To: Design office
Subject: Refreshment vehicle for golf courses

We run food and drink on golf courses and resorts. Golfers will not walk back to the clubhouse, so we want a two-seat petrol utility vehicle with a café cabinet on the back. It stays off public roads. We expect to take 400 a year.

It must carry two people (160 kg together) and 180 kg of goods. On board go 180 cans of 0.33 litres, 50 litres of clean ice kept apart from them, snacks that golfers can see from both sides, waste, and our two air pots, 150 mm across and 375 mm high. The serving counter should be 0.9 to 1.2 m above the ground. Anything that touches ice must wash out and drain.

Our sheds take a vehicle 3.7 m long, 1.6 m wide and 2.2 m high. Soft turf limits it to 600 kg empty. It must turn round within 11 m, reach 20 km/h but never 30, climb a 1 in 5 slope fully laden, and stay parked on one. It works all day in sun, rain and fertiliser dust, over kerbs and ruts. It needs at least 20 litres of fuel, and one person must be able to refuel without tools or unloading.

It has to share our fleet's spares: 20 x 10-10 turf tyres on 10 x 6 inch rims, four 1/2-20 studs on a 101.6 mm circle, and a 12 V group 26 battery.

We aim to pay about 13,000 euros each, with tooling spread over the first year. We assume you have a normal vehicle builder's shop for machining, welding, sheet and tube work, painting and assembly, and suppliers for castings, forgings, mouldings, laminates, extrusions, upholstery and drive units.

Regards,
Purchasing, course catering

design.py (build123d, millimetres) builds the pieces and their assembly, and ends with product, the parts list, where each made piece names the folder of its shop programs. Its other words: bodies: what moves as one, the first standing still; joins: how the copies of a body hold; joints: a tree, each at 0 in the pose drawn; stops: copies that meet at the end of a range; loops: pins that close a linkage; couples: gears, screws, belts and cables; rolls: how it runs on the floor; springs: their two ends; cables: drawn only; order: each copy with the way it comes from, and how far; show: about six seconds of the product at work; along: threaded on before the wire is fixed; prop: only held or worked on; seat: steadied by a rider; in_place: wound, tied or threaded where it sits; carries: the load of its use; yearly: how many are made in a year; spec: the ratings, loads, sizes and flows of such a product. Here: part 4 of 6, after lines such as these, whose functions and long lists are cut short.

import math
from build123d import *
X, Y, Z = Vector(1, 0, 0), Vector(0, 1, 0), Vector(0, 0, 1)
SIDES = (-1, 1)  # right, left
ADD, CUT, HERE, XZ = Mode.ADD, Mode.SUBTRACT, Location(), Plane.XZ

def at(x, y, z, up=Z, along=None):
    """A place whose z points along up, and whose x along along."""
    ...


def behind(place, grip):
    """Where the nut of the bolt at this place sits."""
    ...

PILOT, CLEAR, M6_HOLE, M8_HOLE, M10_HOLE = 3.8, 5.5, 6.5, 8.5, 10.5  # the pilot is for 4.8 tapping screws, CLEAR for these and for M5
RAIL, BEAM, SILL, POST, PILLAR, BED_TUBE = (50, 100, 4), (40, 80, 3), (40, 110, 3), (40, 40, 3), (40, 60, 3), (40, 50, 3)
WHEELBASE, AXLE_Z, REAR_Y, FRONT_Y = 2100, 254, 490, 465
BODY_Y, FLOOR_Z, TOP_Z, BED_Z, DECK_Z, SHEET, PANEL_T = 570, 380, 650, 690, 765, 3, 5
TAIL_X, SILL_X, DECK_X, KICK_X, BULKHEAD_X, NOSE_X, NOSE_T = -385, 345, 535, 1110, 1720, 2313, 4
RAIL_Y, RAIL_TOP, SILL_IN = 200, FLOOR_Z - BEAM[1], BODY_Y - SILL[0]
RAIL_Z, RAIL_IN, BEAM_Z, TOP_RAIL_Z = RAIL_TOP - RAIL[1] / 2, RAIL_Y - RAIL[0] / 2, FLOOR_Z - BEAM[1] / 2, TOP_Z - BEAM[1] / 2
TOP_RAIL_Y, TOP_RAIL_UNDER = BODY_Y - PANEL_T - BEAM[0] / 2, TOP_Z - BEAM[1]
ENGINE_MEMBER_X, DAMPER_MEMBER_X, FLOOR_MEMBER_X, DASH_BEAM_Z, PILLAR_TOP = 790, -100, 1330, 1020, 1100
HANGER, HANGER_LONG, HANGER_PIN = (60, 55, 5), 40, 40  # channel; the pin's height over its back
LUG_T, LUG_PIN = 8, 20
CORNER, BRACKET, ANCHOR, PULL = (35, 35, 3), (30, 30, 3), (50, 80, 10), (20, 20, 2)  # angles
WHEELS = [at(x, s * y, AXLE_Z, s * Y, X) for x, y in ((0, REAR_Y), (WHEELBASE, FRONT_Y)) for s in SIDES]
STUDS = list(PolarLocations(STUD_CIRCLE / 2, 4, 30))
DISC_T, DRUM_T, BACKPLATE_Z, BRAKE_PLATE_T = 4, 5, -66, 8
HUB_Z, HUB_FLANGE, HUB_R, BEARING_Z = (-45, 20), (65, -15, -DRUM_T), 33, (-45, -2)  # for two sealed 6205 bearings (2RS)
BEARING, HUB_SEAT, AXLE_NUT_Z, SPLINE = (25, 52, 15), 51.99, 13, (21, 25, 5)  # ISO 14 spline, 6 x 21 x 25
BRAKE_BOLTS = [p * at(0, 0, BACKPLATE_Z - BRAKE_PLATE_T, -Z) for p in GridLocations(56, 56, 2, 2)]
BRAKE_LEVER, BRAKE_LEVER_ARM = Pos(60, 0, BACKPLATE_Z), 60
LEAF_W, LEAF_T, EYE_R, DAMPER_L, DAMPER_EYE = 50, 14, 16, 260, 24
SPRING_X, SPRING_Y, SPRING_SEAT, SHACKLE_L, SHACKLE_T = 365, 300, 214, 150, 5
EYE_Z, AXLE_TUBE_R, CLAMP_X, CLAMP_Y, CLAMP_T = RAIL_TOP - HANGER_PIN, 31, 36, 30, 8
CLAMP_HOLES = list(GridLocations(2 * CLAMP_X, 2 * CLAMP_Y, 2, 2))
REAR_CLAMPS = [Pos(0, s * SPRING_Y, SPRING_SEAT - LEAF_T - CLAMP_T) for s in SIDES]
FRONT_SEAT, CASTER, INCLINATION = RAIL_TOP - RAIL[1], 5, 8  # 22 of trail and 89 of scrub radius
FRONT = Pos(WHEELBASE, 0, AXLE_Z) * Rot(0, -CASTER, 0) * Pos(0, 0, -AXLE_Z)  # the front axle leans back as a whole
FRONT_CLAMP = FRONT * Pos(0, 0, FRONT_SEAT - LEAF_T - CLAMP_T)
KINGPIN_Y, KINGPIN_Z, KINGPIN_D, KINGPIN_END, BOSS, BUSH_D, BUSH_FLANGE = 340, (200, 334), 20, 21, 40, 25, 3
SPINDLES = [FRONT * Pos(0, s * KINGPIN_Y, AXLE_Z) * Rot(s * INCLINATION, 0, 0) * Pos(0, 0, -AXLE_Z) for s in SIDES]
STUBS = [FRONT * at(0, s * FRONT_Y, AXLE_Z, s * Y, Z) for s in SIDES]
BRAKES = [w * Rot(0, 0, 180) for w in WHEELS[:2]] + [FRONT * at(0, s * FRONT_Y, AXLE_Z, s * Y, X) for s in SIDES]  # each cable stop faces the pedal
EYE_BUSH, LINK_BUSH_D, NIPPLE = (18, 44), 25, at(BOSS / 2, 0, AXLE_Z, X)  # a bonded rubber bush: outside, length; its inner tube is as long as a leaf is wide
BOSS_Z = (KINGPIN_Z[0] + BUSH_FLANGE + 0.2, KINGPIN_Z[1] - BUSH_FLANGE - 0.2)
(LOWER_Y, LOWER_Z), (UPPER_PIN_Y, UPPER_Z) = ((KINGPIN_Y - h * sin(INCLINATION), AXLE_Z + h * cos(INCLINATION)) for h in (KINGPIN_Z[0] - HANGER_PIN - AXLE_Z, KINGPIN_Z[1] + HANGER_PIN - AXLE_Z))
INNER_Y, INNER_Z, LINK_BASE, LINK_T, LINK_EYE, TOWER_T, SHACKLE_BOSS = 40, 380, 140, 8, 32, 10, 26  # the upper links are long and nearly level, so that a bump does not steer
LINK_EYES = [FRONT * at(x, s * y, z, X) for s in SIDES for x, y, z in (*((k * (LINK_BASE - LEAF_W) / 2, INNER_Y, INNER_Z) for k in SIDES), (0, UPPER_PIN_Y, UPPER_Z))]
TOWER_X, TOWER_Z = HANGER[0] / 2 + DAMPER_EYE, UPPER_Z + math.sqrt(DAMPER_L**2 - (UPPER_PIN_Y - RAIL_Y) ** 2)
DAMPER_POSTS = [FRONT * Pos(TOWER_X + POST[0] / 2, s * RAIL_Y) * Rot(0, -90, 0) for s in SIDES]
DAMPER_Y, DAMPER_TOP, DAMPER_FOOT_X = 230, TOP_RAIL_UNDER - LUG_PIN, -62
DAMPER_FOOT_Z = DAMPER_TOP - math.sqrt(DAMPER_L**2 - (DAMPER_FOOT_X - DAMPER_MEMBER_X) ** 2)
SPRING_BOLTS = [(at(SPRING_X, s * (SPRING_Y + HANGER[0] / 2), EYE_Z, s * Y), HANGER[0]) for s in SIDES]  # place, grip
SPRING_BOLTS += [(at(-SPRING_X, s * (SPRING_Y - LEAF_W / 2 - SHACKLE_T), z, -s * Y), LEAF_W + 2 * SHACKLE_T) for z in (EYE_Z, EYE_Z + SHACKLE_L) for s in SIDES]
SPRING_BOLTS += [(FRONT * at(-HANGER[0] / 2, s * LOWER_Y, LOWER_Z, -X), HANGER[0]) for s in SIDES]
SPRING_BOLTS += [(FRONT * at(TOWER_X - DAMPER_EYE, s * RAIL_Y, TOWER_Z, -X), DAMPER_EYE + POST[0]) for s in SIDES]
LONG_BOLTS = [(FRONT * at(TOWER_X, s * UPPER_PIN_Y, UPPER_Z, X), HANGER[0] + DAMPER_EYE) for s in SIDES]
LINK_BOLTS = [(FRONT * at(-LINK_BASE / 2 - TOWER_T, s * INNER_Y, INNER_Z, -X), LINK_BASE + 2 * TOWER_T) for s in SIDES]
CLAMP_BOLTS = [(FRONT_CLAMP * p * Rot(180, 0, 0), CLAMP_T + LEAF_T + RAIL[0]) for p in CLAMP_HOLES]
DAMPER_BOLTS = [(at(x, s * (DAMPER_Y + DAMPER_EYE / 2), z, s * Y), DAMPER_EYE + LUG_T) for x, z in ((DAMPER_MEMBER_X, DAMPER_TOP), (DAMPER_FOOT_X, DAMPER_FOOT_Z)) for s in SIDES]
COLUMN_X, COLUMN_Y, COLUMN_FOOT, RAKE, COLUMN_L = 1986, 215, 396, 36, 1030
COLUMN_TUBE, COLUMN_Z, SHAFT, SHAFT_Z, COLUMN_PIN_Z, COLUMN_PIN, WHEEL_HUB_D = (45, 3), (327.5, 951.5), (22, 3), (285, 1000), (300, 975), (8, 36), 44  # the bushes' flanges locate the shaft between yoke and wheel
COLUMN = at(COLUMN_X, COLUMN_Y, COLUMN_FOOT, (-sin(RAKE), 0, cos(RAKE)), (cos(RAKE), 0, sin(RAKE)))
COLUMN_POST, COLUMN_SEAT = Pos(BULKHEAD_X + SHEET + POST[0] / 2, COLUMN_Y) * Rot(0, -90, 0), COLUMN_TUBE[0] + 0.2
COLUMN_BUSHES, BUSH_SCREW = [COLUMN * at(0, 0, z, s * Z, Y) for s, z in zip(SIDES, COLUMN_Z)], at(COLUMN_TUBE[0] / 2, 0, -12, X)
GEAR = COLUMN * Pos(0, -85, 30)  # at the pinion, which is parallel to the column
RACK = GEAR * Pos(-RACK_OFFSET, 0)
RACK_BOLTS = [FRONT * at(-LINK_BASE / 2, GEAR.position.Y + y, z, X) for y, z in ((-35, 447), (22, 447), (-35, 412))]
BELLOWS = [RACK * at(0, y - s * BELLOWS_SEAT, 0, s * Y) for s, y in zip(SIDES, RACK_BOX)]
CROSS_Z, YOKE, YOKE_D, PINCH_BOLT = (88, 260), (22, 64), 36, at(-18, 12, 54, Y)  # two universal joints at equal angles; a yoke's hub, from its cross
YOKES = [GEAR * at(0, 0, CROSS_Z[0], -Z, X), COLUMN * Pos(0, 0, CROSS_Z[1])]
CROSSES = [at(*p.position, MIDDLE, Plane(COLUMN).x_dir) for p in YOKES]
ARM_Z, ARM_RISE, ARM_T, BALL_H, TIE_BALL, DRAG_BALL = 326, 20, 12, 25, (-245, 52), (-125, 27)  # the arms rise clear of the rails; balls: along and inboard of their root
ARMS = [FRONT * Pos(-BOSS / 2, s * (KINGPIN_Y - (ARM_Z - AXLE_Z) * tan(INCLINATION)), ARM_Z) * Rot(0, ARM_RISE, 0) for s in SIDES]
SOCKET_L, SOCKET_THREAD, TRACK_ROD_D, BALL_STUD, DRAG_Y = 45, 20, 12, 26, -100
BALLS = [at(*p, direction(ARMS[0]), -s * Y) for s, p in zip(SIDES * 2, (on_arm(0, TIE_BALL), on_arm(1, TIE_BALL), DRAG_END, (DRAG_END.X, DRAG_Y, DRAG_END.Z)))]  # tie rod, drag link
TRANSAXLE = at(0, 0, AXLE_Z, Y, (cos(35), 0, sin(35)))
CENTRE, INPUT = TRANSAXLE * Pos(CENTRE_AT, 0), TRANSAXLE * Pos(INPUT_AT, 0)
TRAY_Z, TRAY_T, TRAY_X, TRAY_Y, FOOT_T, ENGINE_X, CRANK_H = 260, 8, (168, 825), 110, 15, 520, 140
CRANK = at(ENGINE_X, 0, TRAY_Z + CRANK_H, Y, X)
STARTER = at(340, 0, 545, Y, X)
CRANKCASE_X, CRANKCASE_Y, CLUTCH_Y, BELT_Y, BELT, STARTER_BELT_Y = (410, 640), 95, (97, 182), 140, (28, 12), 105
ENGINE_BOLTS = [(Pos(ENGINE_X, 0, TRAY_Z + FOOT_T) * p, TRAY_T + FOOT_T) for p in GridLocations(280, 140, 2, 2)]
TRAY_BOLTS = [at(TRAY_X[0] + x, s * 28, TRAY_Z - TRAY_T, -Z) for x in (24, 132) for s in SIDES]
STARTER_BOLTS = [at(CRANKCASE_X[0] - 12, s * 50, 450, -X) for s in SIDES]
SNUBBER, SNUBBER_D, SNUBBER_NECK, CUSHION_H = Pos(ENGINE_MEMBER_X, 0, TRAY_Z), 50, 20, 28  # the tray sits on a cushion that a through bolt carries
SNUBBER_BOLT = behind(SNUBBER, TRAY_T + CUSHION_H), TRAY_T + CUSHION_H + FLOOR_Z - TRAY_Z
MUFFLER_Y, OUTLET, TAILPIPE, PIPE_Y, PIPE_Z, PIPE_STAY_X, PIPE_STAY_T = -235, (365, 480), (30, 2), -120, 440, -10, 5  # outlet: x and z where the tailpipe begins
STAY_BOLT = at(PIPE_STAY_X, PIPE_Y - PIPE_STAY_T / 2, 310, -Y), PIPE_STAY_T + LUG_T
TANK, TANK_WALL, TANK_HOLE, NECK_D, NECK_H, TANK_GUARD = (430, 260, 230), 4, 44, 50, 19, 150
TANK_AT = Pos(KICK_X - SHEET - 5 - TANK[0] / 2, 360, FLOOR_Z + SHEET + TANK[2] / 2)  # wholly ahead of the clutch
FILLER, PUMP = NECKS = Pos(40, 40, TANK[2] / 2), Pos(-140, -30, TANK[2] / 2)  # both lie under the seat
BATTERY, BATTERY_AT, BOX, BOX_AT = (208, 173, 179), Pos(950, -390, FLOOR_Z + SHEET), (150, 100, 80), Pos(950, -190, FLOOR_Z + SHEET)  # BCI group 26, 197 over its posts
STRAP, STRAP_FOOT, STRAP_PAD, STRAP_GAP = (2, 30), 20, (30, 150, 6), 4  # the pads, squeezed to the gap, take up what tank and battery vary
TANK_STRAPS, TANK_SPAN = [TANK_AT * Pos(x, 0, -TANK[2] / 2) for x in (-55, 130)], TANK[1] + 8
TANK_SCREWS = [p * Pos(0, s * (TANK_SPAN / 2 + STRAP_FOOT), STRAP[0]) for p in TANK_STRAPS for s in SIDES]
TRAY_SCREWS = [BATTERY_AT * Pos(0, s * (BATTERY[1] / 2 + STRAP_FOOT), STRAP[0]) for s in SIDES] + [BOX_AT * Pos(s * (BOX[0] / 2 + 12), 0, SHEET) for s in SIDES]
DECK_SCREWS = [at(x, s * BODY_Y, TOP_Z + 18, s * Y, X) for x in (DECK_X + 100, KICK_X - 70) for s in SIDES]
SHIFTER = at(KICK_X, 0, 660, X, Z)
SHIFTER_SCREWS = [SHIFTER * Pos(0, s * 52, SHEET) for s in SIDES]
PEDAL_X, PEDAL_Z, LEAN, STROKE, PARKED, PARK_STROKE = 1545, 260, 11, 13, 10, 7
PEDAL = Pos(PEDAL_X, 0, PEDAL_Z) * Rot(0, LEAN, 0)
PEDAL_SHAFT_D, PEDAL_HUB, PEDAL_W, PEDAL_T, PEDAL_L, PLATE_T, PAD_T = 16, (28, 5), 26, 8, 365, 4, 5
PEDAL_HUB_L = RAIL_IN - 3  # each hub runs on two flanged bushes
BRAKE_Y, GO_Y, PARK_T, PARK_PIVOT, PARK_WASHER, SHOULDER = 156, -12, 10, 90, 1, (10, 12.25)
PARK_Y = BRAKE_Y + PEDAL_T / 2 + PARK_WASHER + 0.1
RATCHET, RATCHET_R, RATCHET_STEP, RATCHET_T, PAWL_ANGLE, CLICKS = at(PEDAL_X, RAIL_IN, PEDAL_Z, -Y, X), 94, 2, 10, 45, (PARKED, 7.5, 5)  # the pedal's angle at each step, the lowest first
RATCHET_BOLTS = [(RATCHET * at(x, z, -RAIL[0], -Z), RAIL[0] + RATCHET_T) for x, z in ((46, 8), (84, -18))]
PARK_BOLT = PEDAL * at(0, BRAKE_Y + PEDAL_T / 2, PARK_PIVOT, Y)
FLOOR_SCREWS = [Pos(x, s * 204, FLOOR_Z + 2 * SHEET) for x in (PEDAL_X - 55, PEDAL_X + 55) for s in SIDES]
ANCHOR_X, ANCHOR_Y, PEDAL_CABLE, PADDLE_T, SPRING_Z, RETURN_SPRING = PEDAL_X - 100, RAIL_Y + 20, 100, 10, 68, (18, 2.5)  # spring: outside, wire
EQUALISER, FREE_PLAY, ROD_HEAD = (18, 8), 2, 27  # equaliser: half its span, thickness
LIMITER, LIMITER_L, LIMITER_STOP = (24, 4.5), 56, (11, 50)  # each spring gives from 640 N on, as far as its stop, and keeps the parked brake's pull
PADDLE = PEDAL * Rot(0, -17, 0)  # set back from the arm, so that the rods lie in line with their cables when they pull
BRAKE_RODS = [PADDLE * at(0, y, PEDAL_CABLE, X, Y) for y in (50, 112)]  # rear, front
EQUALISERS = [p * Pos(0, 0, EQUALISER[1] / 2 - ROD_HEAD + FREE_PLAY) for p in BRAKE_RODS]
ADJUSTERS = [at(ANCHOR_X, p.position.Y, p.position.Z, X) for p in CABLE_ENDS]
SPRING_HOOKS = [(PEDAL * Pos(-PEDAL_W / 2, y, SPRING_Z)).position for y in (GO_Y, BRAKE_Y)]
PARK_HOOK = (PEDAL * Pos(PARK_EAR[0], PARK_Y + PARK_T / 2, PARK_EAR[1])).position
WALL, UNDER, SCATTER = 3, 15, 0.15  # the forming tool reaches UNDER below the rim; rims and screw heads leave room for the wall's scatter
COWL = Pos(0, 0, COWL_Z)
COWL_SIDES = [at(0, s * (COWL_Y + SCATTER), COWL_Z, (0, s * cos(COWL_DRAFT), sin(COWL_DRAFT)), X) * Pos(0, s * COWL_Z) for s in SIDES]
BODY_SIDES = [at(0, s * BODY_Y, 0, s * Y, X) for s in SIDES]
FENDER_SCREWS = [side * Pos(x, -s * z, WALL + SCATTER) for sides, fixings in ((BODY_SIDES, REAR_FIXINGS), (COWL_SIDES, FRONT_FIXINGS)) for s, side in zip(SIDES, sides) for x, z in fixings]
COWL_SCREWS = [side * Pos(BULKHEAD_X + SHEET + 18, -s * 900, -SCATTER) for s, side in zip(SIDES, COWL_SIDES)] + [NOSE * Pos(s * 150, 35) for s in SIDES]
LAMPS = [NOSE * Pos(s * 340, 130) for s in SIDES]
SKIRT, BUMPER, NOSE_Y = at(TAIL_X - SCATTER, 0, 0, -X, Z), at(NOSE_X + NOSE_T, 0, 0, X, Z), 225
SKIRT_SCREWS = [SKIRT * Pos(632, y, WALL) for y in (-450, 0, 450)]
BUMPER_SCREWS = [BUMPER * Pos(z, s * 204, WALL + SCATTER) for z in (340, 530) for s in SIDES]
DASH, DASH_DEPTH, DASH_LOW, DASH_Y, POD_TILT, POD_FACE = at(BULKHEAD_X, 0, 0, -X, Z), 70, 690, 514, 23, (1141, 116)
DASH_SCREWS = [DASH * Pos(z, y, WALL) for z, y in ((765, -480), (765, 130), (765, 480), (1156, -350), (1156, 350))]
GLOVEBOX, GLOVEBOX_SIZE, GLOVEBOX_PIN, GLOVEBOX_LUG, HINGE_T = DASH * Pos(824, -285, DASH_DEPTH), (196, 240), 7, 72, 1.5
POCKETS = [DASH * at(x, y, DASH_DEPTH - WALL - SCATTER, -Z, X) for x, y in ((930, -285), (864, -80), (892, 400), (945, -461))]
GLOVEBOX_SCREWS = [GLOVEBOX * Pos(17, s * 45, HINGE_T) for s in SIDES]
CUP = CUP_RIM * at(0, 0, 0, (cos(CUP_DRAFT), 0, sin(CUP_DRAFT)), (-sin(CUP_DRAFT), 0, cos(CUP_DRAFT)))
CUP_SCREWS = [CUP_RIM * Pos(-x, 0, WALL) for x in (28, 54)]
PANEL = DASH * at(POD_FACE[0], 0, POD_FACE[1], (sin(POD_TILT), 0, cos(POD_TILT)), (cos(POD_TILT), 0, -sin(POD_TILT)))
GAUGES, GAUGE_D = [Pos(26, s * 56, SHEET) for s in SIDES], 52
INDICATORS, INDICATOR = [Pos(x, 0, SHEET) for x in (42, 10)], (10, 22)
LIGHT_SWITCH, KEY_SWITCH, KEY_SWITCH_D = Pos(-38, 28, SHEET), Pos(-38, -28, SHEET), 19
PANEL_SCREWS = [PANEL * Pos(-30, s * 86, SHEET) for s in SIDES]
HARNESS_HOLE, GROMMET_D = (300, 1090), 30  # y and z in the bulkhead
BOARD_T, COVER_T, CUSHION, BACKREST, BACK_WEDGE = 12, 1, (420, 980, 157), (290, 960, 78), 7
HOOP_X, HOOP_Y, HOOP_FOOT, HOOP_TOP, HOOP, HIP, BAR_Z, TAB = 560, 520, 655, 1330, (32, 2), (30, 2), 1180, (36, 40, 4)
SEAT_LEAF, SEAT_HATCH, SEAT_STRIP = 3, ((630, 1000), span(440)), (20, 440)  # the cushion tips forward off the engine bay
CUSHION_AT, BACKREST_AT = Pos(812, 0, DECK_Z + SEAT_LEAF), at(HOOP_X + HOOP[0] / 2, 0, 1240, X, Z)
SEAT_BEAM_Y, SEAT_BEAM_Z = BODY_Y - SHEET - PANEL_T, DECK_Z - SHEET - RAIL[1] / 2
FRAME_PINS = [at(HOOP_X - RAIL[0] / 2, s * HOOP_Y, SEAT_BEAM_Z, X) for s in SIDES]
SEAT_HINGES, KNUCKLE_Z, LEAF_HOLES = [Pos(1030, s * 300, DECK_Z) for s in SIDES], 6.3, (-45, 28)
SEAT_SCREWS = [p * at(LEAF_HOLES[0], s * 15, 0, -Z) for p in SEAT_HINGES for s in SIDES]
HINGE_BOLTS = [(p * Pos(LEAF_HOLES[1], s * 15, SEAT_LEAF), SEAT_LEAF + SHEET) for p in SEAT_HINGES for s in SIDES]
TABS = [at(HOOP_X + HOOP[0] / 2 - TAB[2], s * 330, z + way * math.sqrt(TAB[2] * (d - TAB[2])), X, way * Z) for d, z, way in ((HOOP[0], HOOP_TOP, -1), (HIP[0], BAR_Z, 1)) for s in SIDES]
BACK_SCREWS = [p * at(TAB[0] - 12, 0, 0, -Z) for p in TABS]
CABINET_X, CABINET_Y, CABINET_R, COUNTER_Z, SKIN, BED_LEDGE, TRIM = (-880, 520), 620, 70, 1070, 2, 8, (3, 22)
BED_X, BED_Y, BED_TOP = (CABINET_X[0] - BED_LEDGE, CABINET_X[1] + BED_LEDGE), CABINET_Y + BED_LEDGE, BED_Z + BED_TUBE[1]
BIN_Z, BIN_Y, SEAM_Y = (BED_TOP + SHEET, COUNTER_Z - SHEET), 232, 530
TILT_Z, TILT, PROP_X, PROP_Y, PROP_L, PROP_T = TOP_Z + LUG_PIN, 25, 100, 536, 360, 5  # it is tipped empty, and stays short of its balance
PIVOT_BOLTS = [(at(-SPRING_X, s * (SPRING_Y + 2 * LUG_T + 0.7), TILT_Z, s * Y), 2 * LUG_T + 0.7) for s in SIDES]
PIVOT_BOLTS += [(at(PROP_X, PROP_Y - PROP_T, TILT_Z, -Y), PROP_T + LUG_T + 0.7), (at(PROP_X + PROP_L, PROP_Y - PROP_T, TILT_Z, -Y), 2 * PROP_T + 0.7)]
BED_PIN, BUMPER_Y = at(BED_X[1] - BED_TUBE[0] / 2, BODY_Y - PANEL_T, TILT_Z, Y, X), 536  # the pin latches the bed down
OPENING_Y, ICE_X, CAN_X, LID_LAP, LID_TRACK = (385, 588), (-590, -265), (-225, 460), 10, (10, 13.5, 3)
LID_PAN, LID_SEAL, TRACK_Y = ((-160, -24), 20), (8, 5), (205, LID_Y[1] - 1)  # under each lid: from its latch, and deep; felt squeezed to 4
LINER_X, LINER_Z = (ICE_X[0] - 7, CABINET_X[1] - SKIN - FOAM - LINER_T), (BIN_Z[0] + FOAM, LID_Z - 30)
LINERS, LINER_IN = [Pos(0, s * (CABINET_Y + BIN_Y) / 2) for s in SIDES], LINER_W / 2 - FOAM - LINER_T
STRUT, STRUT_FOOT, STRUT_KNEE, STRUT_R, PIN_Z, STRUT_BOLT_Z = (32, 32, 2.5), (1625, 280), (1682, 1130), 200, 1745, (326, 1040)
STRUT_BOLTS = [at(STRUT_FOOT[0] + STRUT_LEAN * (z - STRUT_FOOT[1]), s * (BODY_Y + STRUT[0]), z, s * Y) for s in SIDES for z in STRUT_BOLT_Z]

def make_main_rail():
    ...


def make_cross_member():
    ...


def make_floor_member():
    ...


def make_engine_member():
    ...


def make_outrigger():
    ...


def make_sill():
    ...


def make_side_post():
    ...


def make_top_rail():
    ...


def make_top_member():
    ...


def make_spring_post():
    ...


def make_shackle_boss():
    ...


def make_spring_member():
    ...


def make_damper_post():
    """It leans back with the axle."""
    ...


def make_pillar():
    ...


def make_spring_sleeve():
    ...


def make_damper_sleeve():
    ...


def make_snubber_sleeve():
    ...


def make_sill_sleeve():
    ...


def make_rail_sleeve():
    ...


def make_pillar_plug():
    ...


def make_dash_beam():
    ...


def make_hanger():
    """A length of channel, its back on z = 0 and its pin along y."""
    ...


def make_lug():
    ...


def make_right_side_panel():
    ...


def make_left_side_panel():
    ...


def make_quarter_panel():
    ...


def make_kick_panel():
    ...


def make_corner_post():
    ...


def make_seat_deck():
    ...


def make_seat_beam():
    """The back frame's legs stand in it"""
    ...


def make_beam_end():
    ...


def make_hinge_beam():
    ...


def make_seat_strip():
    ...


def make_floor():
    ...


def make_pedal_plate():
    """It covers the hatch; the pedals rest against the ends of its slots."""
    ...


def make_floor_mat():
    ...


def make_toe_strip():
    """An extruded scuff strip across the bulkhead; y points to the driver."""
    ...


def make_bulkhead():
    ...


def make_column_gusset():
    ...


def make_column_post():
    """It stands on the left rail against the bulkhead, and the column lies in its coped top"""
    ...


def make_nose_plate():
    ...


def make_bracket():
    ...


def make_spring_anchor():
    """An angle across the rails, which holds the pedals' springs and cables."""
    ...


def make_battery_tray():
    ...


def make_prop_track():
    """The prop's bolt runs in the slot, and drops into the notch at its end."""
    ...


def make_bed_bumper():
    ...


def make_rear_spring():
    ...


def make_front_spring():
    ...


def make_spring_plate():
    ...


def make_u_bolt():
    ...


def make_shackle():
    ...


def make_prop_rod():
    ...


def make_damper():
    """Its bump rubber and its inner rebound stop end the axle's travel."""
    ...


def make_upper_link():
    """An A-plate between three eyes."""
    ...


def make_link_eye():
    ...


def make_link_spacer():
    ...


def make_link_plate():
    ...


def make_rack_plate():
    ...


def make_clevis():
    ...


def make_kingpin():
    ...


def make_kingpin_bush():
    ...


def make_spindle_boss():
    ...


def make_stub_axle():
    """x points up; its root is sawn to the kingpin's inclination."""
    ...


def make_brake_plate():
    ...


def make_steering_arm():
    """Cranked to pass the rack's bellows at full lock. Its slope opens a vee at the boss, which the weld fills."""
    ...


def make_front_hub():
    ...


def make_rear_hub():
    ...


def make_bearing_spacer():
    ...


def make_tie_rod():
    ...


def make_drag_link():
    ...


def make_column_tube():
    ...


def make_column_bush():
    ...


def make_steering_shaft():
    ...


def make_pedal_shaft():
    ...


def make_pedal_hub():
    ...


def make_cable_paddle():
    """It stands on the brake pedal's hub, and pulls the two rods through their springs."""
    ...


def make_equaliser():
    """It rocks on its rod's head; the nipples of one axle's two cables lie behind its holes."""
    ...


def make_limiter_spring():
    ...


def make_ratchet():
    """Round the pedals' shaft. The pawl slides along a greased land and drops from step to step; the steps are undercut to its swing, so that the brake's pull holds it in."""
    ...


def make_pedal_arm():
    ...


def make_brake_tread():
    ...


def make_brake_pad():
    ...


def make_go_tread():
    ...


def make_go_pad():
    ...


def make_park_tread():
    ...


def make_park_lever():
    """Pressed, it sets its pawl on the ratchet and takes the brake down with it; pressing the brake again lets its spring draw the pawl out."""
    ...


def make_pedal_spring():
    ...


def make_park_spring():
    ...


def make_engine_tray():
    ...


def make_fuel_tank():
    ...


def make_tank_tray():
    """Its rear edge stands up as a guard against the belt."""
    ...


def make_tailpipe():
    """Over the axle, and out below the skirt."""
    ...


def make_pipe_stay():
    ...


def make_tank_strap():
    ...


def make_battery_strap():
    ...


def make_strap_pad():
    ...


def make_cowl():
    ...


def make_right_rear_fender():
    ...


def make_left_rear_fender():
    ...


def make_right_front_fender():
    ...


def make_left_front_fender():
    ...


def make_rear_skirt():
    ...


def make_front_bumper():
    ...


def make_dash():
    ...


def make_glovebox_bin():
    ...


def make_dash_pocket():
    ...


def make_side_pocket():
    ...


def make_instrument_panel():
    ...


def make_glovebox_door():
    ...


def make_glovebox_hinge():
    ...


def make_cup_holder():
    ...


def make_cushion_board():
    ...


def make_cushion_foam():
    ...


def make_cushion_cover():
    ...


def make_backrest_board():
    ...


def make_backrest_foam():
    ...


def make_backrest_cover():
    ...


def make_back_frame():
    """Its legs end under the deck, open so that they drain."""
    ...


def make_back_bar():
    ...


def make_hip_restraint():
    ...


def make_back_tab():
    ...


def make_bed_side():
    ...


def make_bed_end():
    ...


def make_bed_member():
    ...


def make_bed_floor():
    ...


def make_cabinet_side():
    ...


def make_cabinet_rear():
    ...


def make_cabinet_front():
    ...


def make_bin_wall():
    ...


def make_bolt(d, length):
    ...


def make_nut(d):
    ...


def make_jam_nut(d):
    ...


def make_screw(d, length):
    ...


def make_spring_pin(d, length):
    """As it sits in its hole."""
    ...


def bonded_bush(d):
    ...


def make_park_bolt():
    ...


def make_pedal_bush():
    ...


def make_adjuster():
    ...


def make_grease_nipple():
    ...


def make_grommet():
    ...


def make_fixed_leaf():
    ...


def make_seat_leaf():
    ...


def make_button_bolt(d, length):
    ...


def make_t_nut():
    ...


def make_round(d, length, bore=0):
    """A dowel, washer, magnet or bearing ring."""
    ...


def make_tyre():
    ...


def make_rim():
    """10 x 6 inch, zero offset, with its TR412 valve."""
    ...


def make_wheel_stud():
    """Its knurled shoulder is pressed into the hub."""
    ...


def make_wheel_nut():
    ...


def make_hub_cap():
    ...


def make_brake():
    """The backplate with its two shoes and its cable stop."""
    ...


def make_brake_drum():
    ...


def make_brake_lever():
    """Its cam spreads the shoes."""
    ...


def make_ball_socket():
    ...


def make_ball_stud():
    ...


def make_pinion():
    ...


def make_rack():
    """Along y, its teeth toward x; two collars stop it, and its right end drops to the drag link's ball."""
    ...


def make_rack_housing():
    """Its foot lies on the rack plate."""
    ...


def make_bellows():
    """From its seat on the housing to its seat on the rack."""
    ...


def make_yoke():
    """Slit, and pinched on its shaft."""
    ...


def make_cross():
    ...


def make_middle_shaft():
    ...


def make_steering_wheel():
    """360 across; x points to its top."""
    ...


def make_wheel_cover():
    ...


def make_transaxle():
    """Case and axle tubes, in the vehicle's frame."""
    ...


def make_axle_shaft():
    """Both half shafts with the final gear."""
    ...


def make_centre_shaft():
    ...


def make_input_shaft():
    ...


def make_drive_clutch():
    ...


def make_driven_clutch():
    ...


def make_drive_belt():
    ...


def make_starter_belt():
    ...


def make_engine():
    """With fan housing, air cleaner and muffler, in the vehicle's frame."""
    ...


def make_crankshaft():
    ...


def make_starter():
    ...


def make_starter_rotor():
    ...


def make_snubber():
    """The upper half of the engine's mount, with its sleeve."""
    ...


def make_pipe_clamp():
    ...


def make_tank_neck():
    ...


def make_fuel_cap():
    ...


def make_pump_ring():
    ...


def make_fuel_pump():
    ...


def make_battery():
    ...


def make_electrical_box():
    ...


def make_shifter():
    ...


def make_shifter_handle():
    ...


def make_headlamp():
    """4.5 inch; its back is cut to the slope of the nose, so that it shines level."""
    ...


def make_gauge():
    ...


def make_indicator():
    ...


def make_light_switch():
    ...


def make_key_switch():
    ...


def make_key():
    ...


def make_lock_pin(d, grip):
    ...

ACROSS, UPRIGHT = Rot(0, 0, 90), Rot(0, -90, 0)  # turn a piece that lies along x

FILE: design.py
LINER_ENDS = [p * Pos(x, 0) * Rot(0, 0, 90 - s * 90) for p in LINERS for s, x in zip(SIDES, LINER_X)]
SEALS = [Pos(0, s * (y + k * (LID_SEAL[0] / 2 + 1)), BIN_Z[1]) for s in SIDES for k, y in zip(SIDES, OPENING_Y)]
U_BOLTS = [Pos(0, s * SPRING_Y + k * CLAMP_Y, AXLE_Z) for s in SIDES for k in SIDES]
PANEL_FIXINGS = COWL_SCREWS + SKIRT_SCREWS + BUMPER_SCREWS

FENDER_BOLTS = [(p, WALL + SCATTER + (PANEL_T if k < 6 else WALL + SCATTER)) for k, p in enumerate(FENDER_SCREWS)]
DASH_BOLTS = [(p, t + WALL) for places, t in ((GLOVEBOX_SCREWS, HINGE_T), (CUP_SCREWS, WALL), (PANEL_SCREWS, SHEET)) for p in places]
BAY_FIXINGS = TANK_SCREWS + TRAY_SCREWS + SHIFTER_SCREWS
CLUTCH_BOLTS = [shaft * Pos(0, 0, CLUTCH_Y[1] + 6) for shaft in (CRANK, INPUT)]
EYES = [at(-SPRING_X, s * SPRING_Y, EYE_Z + SHACKLE_L, s * Y) for s in SIDES]
PEDAL_BUSHES = [at(PEDAL_X, (s * RAIL_IN + k * PEDAL_HUB_L) / 2, PEDAL_Z, k * Y) for s in SIDES for k in SIDES]
ADJUSTER_NUTS = [nut for p in ADJUSTERS for nut in (p, behind(p, ANCHOR[2]))]

def copies(piece, places):
    return [place * piece for place in places]


def nuts(bolts):
    return [behind(place, grip) for place, grip in bolts]


def between(a, b, across):
    """At a, with z toward b."""
    return at(*a, Vector(b) - Vector(a), across)


if __name__ == "__main__":
    m6_nut, m8_nut, m10_nut, m16_nut, short_screw = make_nut(6), make_nut(8), make_nut(10), make_nut(16), make_screw(4.8, 13)
    assembly = Compound(children=[
        *copies(make_main_rail(), [Pos(0, s * RAIL_Y, RAIL_Z) for s in SIDES]),  # Main rail
        FRONT * Pos(0, 0, FRONT_SEAT + RAIL[0] / 2) * ACROSS * Rot(90, 0, 0) * make_spring_member(),  # Spring member-1
        FRONT * Pos((LINK_BASE + TOWER_T) / 2, 0) * make_link_plate(),  # Link plate-1
        FRONT * Pos(-(LINK_BASE + TOWER_T) / 2, 0) * make_rack_plate(),  # Rack plate-1
        Pos(ENGINE_MEMBER_X, 0, BEAM_Z) * ACROSS * make_engine_member(),  # Engine member-1
        *copies(make_cross_member(), [Pos(x, 0, BEAM_Z) * ACROSS for x in (KICK_X, BULKHEAD_X - BEAM[0] / 2)]),  # Cross member
        Pos(FLOOR_MEMBER_X, 0, FLOOR_Z - POST[1] / 2) * ACROSS * make_floor_member(),  # Floor member-1
        *copies(make_outrigger(), [Pos(SPRING_X, 0, BEAM_Z) * Rot(0, 0, s * 90) for s in SIDES]),  # Outrigger
        *copies(make_sill(), [Pos(0, s * (BODY_Y - SILL[0] / 2), FLOOR_Z - SILL[1] / 2) for s in SIDES]),  # Sill
        *copies(make_side_post(), [Pos(x, s * TOP_RAIL_Y) * UPRIGHT for x in (SPRING_X, KICK_X - SHEET - POST[0] / 2) for s in SIDES]),  # Side post
        *copies(make_top_rail(), [Pos(0, s * TOP_RAIL_Y, TOP_RAIL_Z) for s in SIDES]),  # Top rail
        *copies(make_top_member(), [Pos(x, 0, TOP_RAIL_Z) * ACROSS for x in (-SPRING_X, DAMPER_MEMBER_X)]),  # Top member
        *copies(make_spring_post(), [Pos(-SPRING_X, s * SPRING_Y) * ACROSS * UPRIGHT for s in SIDES]),  # Spring post
        *copies(make_damper_post(), DAMPER_POSTS),  # Damper post
        *copies(make_pillar(), [Pos(BULKHEAD_X - PILLAR[1] / 2, s * (BODY_Y - PILLAR[0] / 2)) * UPRIGHT for s in SIDES]),  # Pillar
        *copies(make_spring_sleeve(), nuts(CLAMP_BOLTS)),  # Spring sleeve
        Pos(ENGINE_MEMBER_X, 0, FLOOR_Z) * make_snubber_sleeve(),  # Snubber sleeve-1
        *copies(make_shackle_boss(), EYES),  # Shackle boss
        *copies(make_damper_sleeve(), nuts(SPRING_BOLTS[8:])),  # Damper sleeve
        *copies(make_sill_sleeve(), [p * Pos(0, 0, -STRUT[0]) for p in STRUT_BOLTS]),  # Sill sleeve
        *copies(make_pillar_plug(), [Pos(BULKHEAD_X - PILLAR[1] / 2, s * (BODY_Y - PILLAR[0] / 2), PILLAR_TOP) for s in SIDES]),  # Pillar plug
        Pos(BULKHEAD_X + SHEET + POST[0] / 2, 0, DASH_BEAM_Z) * ACROSS * make_dash_beam(),  # Dash beam-1
        *copies(make_hanger(), [at(SPRING_X, s * SPRING_Y, RAIL_TOP, -Z, X) for s in SIDES]),  # Hanger
        *copies(make_lug(), [at(DAMPER_MEMBER_X, s * (DAMPER_Y - (DAMPER_EYE + LUG_T) / 2), DAMPER_TOP, Y, X) for s in SIDES]),  # Lug
        *copies(make_lug(), [at(-SPRING_X, s * (SPRING_Y + LUG_T / 2), TILT_Z, -Y, X) for s in SIDES]),  # Lug
        *copies(make_lug(), [at(-SPRING_X, s * (SPRING_Y + 1.5 * LUG_T + 0.5), TILT_Z, Y, X) for s in SIDES] + [at(PROP_X, PROP_Y + LUG_T / 2 + 0.5, TILT_Z, Y, X)]),  # Lug
        *copies(make_lug(), [BED_PIN * at(0, 0, -1.5 * LUG_T - 0.5, -Z, X), BED_PIN * Pos(0, 0, -LUG_T / 2)]),  # Lug
        BED_PIN * make_lock_pin(10, 20),  # Bed pin-1
        Pos(0, PANEL_T / 2 - BODY_Y, FLOOR_Z) * make_right_side_panel(),  # Right side panel-1
        Pos(0, BODY_Y - PANEL_T / 2, FLOOR_Z) * make_left_side_panel(),  # Left side panel-1
        *copies(make_quarter_panel(), [at(0, s * (BODY_Y - PANEL_T / 2), 0, -Y, X) for s in SIDES]),  # Quarter panel
        HERE * make_kick_panel(),  # Kick panel-1
        *copies(make_corner_post(), [Pos(KICK_X + CORNER[2], s * (BODY_Y + CORNER[2]), FLOOR_Z) * Rot(0, 0, 135 + s * 45) for s in SIDES]),  # Corner post
        HERE * make_seat_deck(),  # Seat deck-1
        *copies(short_screw, DECK_SCREWS),  # Deck screw
        Pos(HOOP_X, 0, SEAT_BEAM_Z) * ACROSS * make_seat_beam(),  # Seat beam-1
        *copies(make_beam_end(), [Pos(HOOP_X, s * (SEAT_BEAM_Y + PANEL_T / 2), SEAT_BEAM_Z) for s in SIDES]),  # Beam end
        Pos(SEAT_HATCH[0][1] + 25, 0, DECK_Z - SHEET - POST[1] / 2) * ACROSS * make_hinge_beam(),  # Hinge beam-1
        *copies(make_seat_strip(), [Pos(x, y, DECK_Z + SEAT_LEAF / 2) for x, y in ((SEAT_HATCH[0][1] + 10, 0), *((SEAT_HATCH[0][0] - 14, s * 225) for s in SIDES))]),  # Seat strip
        HERE * make_floor(),  # Floor-1
        HERE * make_pedal_plate(),  # Pedal plate-1
        *copies(short_screw, FLOOR_SCREWS),  # Floor screw
        HERE * make_floor_mat(),  # Floor mat-1
        HERE * make_bulkhead(),  # Bulkhead-1
        at(BULKHEAD_X, 0, 0, Z, Y) * make_toe_strip(),  # Toe strip-1
        at(BULKHEAD_X, *HARNESS_HOLE, X) * make_grommet(),  # Grommet-1
        Pos(0, COLUMN_Y) * make_column_gusset(),  # Column gusset-1
        COLUMN_POST * make_column_post(),  # Column post-1
        HERE * make_nose_plate(),  # Nose plate-1
        *copies(make_bracket(), [p * at(-18, -30, -WALL, Y, X) for p in COWL_SCREWS[:2]]),  # Bracket
        *copies(make_bracket(), [p * at(-30 * s, 18 * s, -SHEET, s * X, -s * Y) for s, p in zip(SIDES * 2, DECK_SCREWS)]),  # Bracket
        *copies(make_bracket(), [BATTERY_AT * at(s * BATTERY[0] / 2, s * 30, 0, -s * Y, s * X) for s in SIDES]),  # Bracket
        at(ANCHOR_X, -ANCHOR_Y, RAIL_TOP, Y, -X) * make_spring_anchor(),  # Spring anchor-1
        HERE * make_battery_tray(),  # Battery tray-1
        Pos(0, PROP_Y + 0.5) * make_prop_track(),  # Prop track-1
        *copies(make_bed_bumper(), [Pos(BED_PIN.position.X, s * BUMPER_Y) for s in SIDES]),  # Bed bumper

        *copies(make_rear_spring(), [Pos(0, s * SPRING_Y, SPRING_SEAT) for s in SIDES]),  # Rear spring
        FRONT * Pos(0, 0, FRONT_SEAT) * ACROSS * make_front_spring(),  # Front spring-1
        *copies(make_spring_plate(), [*REAR_CLAMPS, FRONT_CLAMP]),  # Spring plate
        *copies(make_u_bolt(), U_BOLTS),  # U bolt
        *copies(m10_nut, [behind(clamp * p, 0) for clamp in REAR_CLAMPS for p in CLAMP_HOLES]),  # U bolt nut
        *copies(make_shackle(), [at(-SPRING_X, s * SPRING_Y + k * (LEAF_W + SHACKLE_T) / 2, EYE_Z + SHACKLE_L / 2, Y, Z) for s in SIDES for k in SIDES]),  # Shackle
        *copies(make_damper(), [between((DAMPER_FOOT_X, s * DAMPER_Y, DAMPER_FOOT_Z), (DAMPER_MEMBER_X, s * DAMPER_Y, DAMPER_TOP), Y) for s in SIDES]),  # Damper
        *copies(make_damper(), [FRONT * between((TOWER_X - DAMPER_EYE / 2, s * UPPER_PIN_Y, UPPER_Z), (TOWER_X - DAMPER_EYE / 2, s * RAIL_Y, TOWER_Z), X) for s in SIDES]),  # Damper
        *copies(make_upper_link(), [FRONT * between((0, s * INNER_Y, INNER_Z), (0, s * UPPER_PIN_Y, UPPER_Z), X) * ACROSS * UPRIGHT for s in SIDES]),  # Upper link
        *copies(make_link_eye(), LINK_EYES),  # Link eye
        *copies(bonded_bush(LINK_BUSH_D), LINK_EYES),  # Link bush
        *copies(make_link_spacer(), [FRONT * at(0, s * INNER_Y, INNER_Z, X) for s in SIDES]),  # Link spacer
        *copies(make_bolt(10, 180), [p for p, _ in LINK_BOLTS]),  # Link bolt
        *copies(m10_nut, nuts(LINK_BOLTS)),  # Link nut
        *copies(bonded_bush(EYE_BUSH[0]), EYES),  # Eye bush
        *copies(make_clevis(), [p * at(0, 0, z, up, Y) for p in SPINDLES for z, up in zip(KINGPIN_Z, (-Z, Z))]),  # Clevis
        *copies(make_kingpin(), [p * Pos(0, 0, sum(KINGPIN_Z) / 2) for p in SPINDLES]),  # Kingpin
        *copies(make_nut(12), [p * at(0, 0, z, up, X) * Pos(0, 0, HANGER[2]) for p in SPINDLES for z, up in zip(KINGPIN_Z, (-Z, Z))]),  # Kingpin nut
        *copies(make_bolt(10, 80), [p for p, _ in SPRING_BOLTS]),  # Spring bolt
        *copies(m10_nut, nuts(SPRING_BOLTS)),  # Spring nut
        *copies(make_bolt(10, 100), [p for p, _ in LONG_BOLTS]),  # Long bolt
        *copies(m10_nut, nuts(LONG_BOLTS)),  # Long nut
        *copies(make_bolt(10, 90), [p for p, _ in CLAMP_BOLTS]),  # Clamp bolt
        *copies(m10_nut, nuts(CLAMP_BOLTS)),  # Clamp nut
        *copies(make_bolt(10, 50), [p for p, _ in DAMPER_BOLTS]),  # Damper bolt
        *copies(m10_nut, nuts(DAMPER_BOLTS)),  # Damper nut
        *copies(make_spindle_boss(), SPINDLES),  # Spindle boss
        *copies(make_grease_nipple(), [p * NIPPLE for p in SPINDLES]),  # Grease nipple
        *copies(make_kingpin_bush(), [p * at(0, 0, z, up) for p in SPINDLES for z, up in zip(BOSS_Z, (-Z, Z))]),  # Kingpin bush
        *copies(make_stub_axle(), STUBS),  # Stub axle
        *copies(make_brake_plate(), BRAKES[2:]),  # Brake plate
        *copies(make_steering_arm(), [p * at(0, 0, -ARM_T / 2, -s * Z, X) for s, p in zip(SIDES, ARMS)]),  # Steering arm

        *copies(make_tyre(), WHEELS),  # Tyre
        *copies(make_rim(), WHEELS),  # Rim
        *copies(make_rear_hub(), WHEELS[:2]),  # Rear hub
        *copies(make_front_hub(), WHEELS[2:]),  # Front hub
        *copies(make_wheel_stud(), [w * p for w in WHEELS for p in STUDS]),  # Wheel stud
        *copies(make_wheel_nut(), [w * p * Pos(0, 0, DISC_T) for w in WHEELS for p in STUDS]),  # Wheel nut
        *copies(make_round(33.6, BEARING[2], BEARING[0]), [w * Pos(0, 0, z) for w in WHEELS[2:] for z in BEARING_Z]),  # Inner ring
        *copies(make_round(BEARING[1], BEARING[2], 33.8), [w * Pos(0, 0, z) for w in WHEELS[2:] for z in BEARING_Z]),  # Outer ring
        *copies(make_bearing_spacer(), WHEELS[2:]),  # Bearing spacer
        *copies(make_nut(20), [w * Pos(0, 0, AXLE_NUT_Z) for w in WHEELS]),  # Axle nut
        *copies(make_hub_cap(), WHEELS),  # Hub cap
        *copies(make_brake(), BRAKES),  # Brake
        *copies(make_brake_drum(), WHEELS),  # Brake drum
        *copies(make_brake_lever(), [w * BRAKE_LEVER for w in BRAKES]),  # Brake lever
        *copies(make_bolt(8, 25), [w * p for w in BRAKES for p in BRAKE_BOLTS]),  # Brake bolt

        GEAR * make_pinion(),  # Pinion-1
        RACK * make_rack(),  # Rack-1
        GEAR * make_rack_housing(),  # Rack housing-1
        *copies(make_bellows(), BELLOWS),  # Bellows
        *copies(make_bolt(10, 25), RACK_BOLTS),  # Rack bolt
        *copies(make_yoke(), YOKES),  # Yoke
        *copies(make_cross(), CROSSES),  # Cross
        CROSSES[0] * make_middle_shaft(),  # Middle shaft-1

        *copies(make_bolt(8, 25), [p * PINCH_BOLT for p in YOKES]),  # Pinch bolt
        at(*(BALLS[0].position + BALLS[1].position) / 2, Y) * make_tie_rod(),  # Tie rod-1
        at(*(BALLS[2].position + BALLS[3].position) / 2, Y) * make_drag_link(),  # Drag link-1
        *copies(make_ball_socket(), BALLS[::2]),  # Right ball socket
        *copies(make_ball_socket(), BALLS[1::2]),  # Left ball socket
        *copies(make_jam_nut(TRACK_ROD_D), [p * at(SOCKET_L, 0, 0, X, Y) for p in BALLS[::2]]),  # Right jam nut
        *copies(make_jam_nut(TRACK_ROD_D), [p * at(SOCKET_L, 0, 0, X, Y) for p in BALLS[1::2]]),  # Left jam nut
        *copies(make_ball_stud(), BALLS[::2]),  # Right ball stud
        *copies(make_ball_stud(), BALLS[1::2]),  # Left ball stud
        *copies(m10_nut, [behind(p, BALL_H + ARM_T) for p in BALLS]),  # Ball nut
        COLUMN * make_column_tube(),  # Column tube-1
        *copies(make_column_bush(), COLUMN_BUSHES),  # Column bush
        *copies(make_screw(3.5, 9.5), [p * BUSH_SCREW for p in COLUMN_BUSHES]),  # Bush screw
        COLUMN * make_steering_shaft(),  # Steering shaft-1
        COLUMN * Pos(0, 0, COLUMN_L) * make_steering_wheel(),  # Steering wheel-1
        COLUMN * Pos(0, 0, COLUMN_L) * make_wheel_cover(),  # Wheel cover-1
        *copies(make_spring_pin(*COLUMN_PIN), [COLUMN * at(0, -COLUMN_PIN[1] / 2, z, Y) for z in COLUMN_PIN_Z]),  # Column pin

        at(PEDAL_X, 0, PEDAL_Z, Y, X) * make_pedal_shaft(),  # Pedal shaft-1
        *copies(make_spring_pin(4, 24), [at(PEDAL_X - 12, s * (RAIL_Y + RAIL[0] / 2 + 2.5), PEDAL_Z, X) for s in SIDES]),  # Shaft pin
        *copies(make_pedal_hub(), [at(PEDAL_X, s * RAIL_IN / 2, PEDAL_Z, Y) for s in SIDES]),  # Pedal hub
        *copies(make_pedal_bush(), PEDAL_BUSHES),  # Pedal bush
        PADDLE * make_cable_paddle(),  # Cable paddle-1
        *copies(make_bolt(8, 100), [behind(p, ROD_HEAD) for p in BRAKE_RODS]),  # Brake rod
        *copies(make_equaliser(), EQUALISERS),  # Equaliser
        *copies(make_limiter_spring(), [p * Pos(0, 0, PADDLE_T / 2) for p in BRAKE_RODS]),  # Limiter spring
        *copies(make_round(*LIMITER_STOP, 8), [p * at(0, 0, PADDLE_T / 2 + LIMITER_L, -Z) for p in BRAKE_RODS]),  # Limiter stop
        *copies(make_round(LIMITER[0], 2, 8.4), [p * Pos(0, 0, PADDLE_T / 2 + LIMITER_L) for p in BRAKE_RODS]),  # Rod washer
        *copies(m8_nut, [nut for p in BRAKE_RODS for nut in (behind(p, PADDLE_T / 2), p * Pos(0, 0, PADDLE_T / 2 + LIMITER_L + 2))]),  # Rod nut
        *copies(make_adjuster(), ADJUSTERS),  # Adjuster
        *copies(make_jam_nut(10), ADJUSTER_NUTS),  # Adjuster nut
        *copies(make_pedal_arm(), [PEDAL * Pos(0, y) for y in (GO_Y, BRAKE_Y)]),  # Pedal arm
        PEDAL * Pos(-PEDAL_W / 2, 0) * make_go_tread(),  # Go tread-1
        PEDAL * Pos(-PEDAL_W / 2 - PLATE_T, 0) * make_go_pad(),  # Go pad-1
        PEDAL * Pos(-PEDAL_W / 2, 0) * make_brake_tread(),  # Brake tread-1
        PEDAL * Pos(-PEDAL_W / 2 - PLATE_T, 0) * make_brake_pad(),  # Brake pad-1
        PEDAL * Pos(0, PARK_Y) * make_park_lever(),  # Park lever-1
        PEDAL * Pos(-PEDAL_W / 2, 0) * make_park_tread(),  # Park tread-1
        PARK_BOLT * make_park_bolt(),  # Park bolt-1
        PARK_BOLT * make_round(16, PARK_WASHER, SHOULDER[0] + 0.1),  # Park washer-1
        behind(PARK_BOLT, PEDAL_T) * make_jam_nut(8),  # Park nut-1
        RATCHET * make_ratchet(),  # Ratchet-1
        *copies(make_rail_sleeve(), [p for p, _ in RATCHET_BOLTS]),  # Rail sleeve
        *copies(make_bolt(8, 80), [p for p, _ in RATCHET_BOLTS]),  # Ratchet bolt
        *copies(m8_nut, nuts(RATCHET_BOLTS)),  # Ratchet nut
        *copies(make_pedal_spring(), [at(ANCHOR_X, p.Y, p.Z, X) for p in SPRING_HOOKS]),  # Pedal spring
        at(ANCHOR_X, PARK_HOOK.Y, PARK_HOOK.Z, X) * make_park_spring(),  # Park spring-1

        HERE * make_transaxle(),  # Transaxle-1
        TRANSAXLE * make_axle_shaft(),  # Axle shaft-1
        CENTRE * make_centre_shaft(),  # Centre shaft-1
        INPUT * make_input_shaft(),  # Input shaft-1
        HERE * make_engine_tray(),  # Engine tray-1
        HERE * make_engine(),  # Engine-1
        CRANK * make_crankshaft(),  # Crankshaft-1
        CRANK * make_drive_clutch(),  # Drive clutch-1
        INPUT * make_driven_clutch(),  # Driven clutch-1
        CRANK * Pos(0, 0, BELT_Y) * make_drive_belt(),  # Drive belt-1
        HERE * make_starter(),  # Starter-1
        STARTER * make_starter_rotor(),  # Starter rotor-1
        CRANK * Pos(0, 0, STARTER_BELT_Y) * make_starter_belt(),  # Starter belt-1
        *copies(make_bolt(10, 40), [p for p, _ in ENGINE_BOLTS]),  # Engine bolt
        *copies(m10_nut, nuts(ENGINE_BOLTS)),  # Engine nut
        *copies(make_bolt(10, 25), TRAY_BOLTS + STARTER_BOLTS + CLUTCH_BOLTS),  # Drive bolt
        SNUBBER * make_snubber(),  # Snubber-1
        behind(SNUBBER, TRAY_T) * make_round(SNUBBER_D, CUSHION_H, M10_HOLE),  # Snubber cushion-1
        SNUBBER_BOLT[0] * make_bolt(10, 170),  # Snubber bolt-1
        behind(*SNUBBER_BOLT) * m10_nut,  # Snubber nut-1
        HERE * make_tailpipe(),  # Tailpipe-1
        at(OUTLET[0], MUFFLER_Y, OUTLET[1], X, Z) * make_pipe_clamp(),  # Pipe clamp-1
        Pos(0, PIPE_Y) * make_pipe_stay(),  # Pipe stay-1
        STAY_BOLT[0] * make_bolt(10, 30),  # Stay bolt-1
        behind(*STAY_BOLT) * m10_nut,  # Stay nut-1
        TANK_AT * make_tank_tray(),  # Tank tray-1
        TANK_AT * make_fuel_tank(),  # Fuel tank-1
        *copies(make_tank_neck(), [TANK_AT * p for p in NECKS]),  # Tank neck
        TANK_AT * FILLER * make_fuel_cap(),  # Fuel cap-1
        TANK_AT * PUMP * make_pump_ring(),  # Pump ring-1
        TANK_AT * PUMP * make_fuel_pump(),  # Fuel pump-1
        *copies(make_tank_strap(), TANK_STRAPS),  # Tank strap
        BATTERY_AT * make_battery(),  # Battery-1
        BATTERY_AT * make_battery_strap(),  # Battery strap-1
        *copies(make_strap_pad(), [p * Pos(0, 0, high + STRAP_GAP - STRAP_PAD[2] / 2) for p, high in zip((*TANK_STRAPS, BATTERY_AT), (TANK[2], TANK[2], BATTERY[2]))]),  # Strap pad
        BOX_AT * make_electrical_box(),  # Electrical box-1
        SHIFTER * make_shifter(),  # Shifter-1
        SHIFTER * make_shifter_handle(),  # Shifter handle-1
        *copies(short_screw, BAY_FIXINGS),  # Bay screw

        COWL * make_cowl(),  # Cowl-1
        BODY_SIDES[0] * make_right_rear_fender(),  # Right rear fender-1
        BODY_SIDES[1] * make_left_rear_fender(),  # Left rear fender-1
        COWL_SIDES[0] * make_right_front_fender(),  # Right front fender-1
        COWL_SIDES[1] * make_left_front_fender(),  # Left front fender-1
        SKIRT * make_rear_skirt(),  # Rear skirt-1
        BUMPER * make_front_bumper(),  # Front bumper-1
        *copies(short_screw, PANEL_FIXINGS),  # Body screw
        *copies(make_button_bolt(5, 16), FENDER_SCREWS),  # Fender bolt
        *copies(make_nut(5), nuts(FENDER_BOLTS)),  # Fender nut
        *copies(make_headlamp(), LAMPS),  # Headlamp
        *copies(m16_nut, [behind(p, WALL) for p in LAMPS]),  # Lamp nut
        DASH * make_dash(),  # Dash-1
        POCKETS[0] * make_glovebox_bin(),  # Glovebox bin-1
        *copies(make_dash_pocket(), POCKETS[1:3]),  # Dash pocket
        POCKETS[3] * make_side_pocket(),  # Side pocket-1
        PANEL * make_instrument_panel(),  # Instrument panel-1
        *copies(make_gauge(), [PANEL * p for p in GAUGES]),  # Gauge
        *copies(make_round(62, 8, GAUGE_D), [behind(PANEL * p, SHEET + WALL) for p in GAUGES]),  # Gauge nut
        behind(PANEL * KEY_SWITCH, SHEET + WALL) * make_round(32, 4, KEY_SWITCH_D),  # Switch nut-1
        *copies(make_indicator(), [PANEL * p for p in INDICATORS]),  # Indicator
        PANEL * LIGHT_SWITCH * make_light_switch(),  # Light switch-1
        PANEL * KEY_SWITCH * make_key_switch(),  # Key switch-1
        PANEL * KEY_SWITCH * make_key(),  # Key-1
        GLOVEBOX * make_glovebox_door(),  # Glovebox door-1
        GLOVEBOX * make_glovebox_hinge(),  # Glovebox hinge-1
        *copies(make_spring_pin(4, 12), [GLOVEBOX * at(0, s * (GLOVEBOX_LUG - 7), GLOVEBOX_PIN, s * Y) for s in SIDES]),  # Glovebox pin
        CUP * make_cup_holder(),  # Cup holder-1
        *copies(short_screw, DASH_SCREWS),  # Dash screw
        *copies(make_button_bolt(5, 16), [p for p, _ in DASH_BOLTS]),  # Dash bolt
        *copies(make_nut(5), nuts(DASH_BOLTS)),  # Dash nut

        CUSHION_AT * make_cushion_board(),  # Cushion board-1
        CUSHION_AT * make_cushion_foam(),  # Cushion foam-1
        CUSHION_AT * make_cushion_cover(),  # Cushion cover-1
        BACKREST_AT * make_backrest_board(),  # Backrest board-1
        BACKREST_AT * make_backrest_foam(),  # Backrest foam-1
        BACKREST_AT * make_backrest_cover(),  # Backrest cover-1
        Pos(HOOP_X, 0) * make_back_frame(),  # Back frame-1
        at(HOOP_X + (HOOP[0] - HIP[0]) / 2, 0, BAR_Z, Y, X) * make_back_bar(),  # Back bar-1
        *copies(make_hip_restraint(), [Pos(HOOP_X, s * HOOP_Y) for s in SIDES]),  # Hip restraint
        *copies(make_back_tab(), TABS),  # Back tab
        *copies(make_spring_pin(8, RAIL[0]), FRAME_PINS),  # Frame pin
        *copies(make_fixed_leaf(), SEAT_HINGES),  # Fixed leaf
        *copies(make_seat_leaf(), SEAT_HINGES),  # Seat leaf
        *copies(make_button_bolt(6, 16), [p for p, _ in HINGE_BOLTS]),  # Hinge bolt
        *copies(m6_nut, nuts(HINGE_BOLTS)),  # Hinge nut
        *copies(make_button_bolt(6, 12), SEAT_SCREWS + BACK_SCREWS),  # Seat screw

        *copies(make_t_nut(), [behind(p, BOARD_T + SEAT_LEAF) for p in SEAT_SCREWS] + [behind(p, BOARD_T + TAB[2]) for p in BACK_SCREWS]),  # T nut

        *copies(make_bed_side(), [Pos(sum(BED_X) / 2, s * (BED_Y - BED_TUBE[0] / 2), BED_Z + BED_TUBE[1] / 2) * Rot(0, 0, 90 + s * 90) for s in SIDES]),  # Bed side
        *copies(make_bed_end(), [Pos(x - s * BED_TUBE[0] / 2, 0, BED_Z + BED_TUBE[1] / 2) * Rot(0, 0, s * 90) for s, x in zip(SIDES, BED_X)]),  # Bed end
        *copies(make_bed_member(), [Pos(x, 0, BED_Z + BED_TUBE[1] / 2) * ACROSS for x in (-SPRING_X, PROP_X)]),  # Bed member
        at(PROP_X + PROP_L / 2, PROP_Y - PROP_T / 2, TILT_Z, Y, X) * make_prop_rod(),  # Prop rod-1
        *copies(make_bolt(10, 30), [p for p, _ in PIVOT_BOLTS]),  # Pivot bolt
        *copies(m10_nut, nuts(PIVOT_BOLTS)),  # Pivot nut
        HERE * make_bed_floor(),  # Bed floor-1
        *copies(make_cabinet_side(), [at(0, 0, sum(BIN_Z) / 2, -s * Z, X) for s in SIDES]),  # Cabinet side
        HERE * make_cabinet_rear(),  # Cabinet rear-1
        HERE * make_cabinet_front(),  # Cabinet front-1
        *copies(make_bin_wall(), [Pos(0, s * (BIN_Y + SKIN / 2)) for s in SIDES]),  # Bin wall
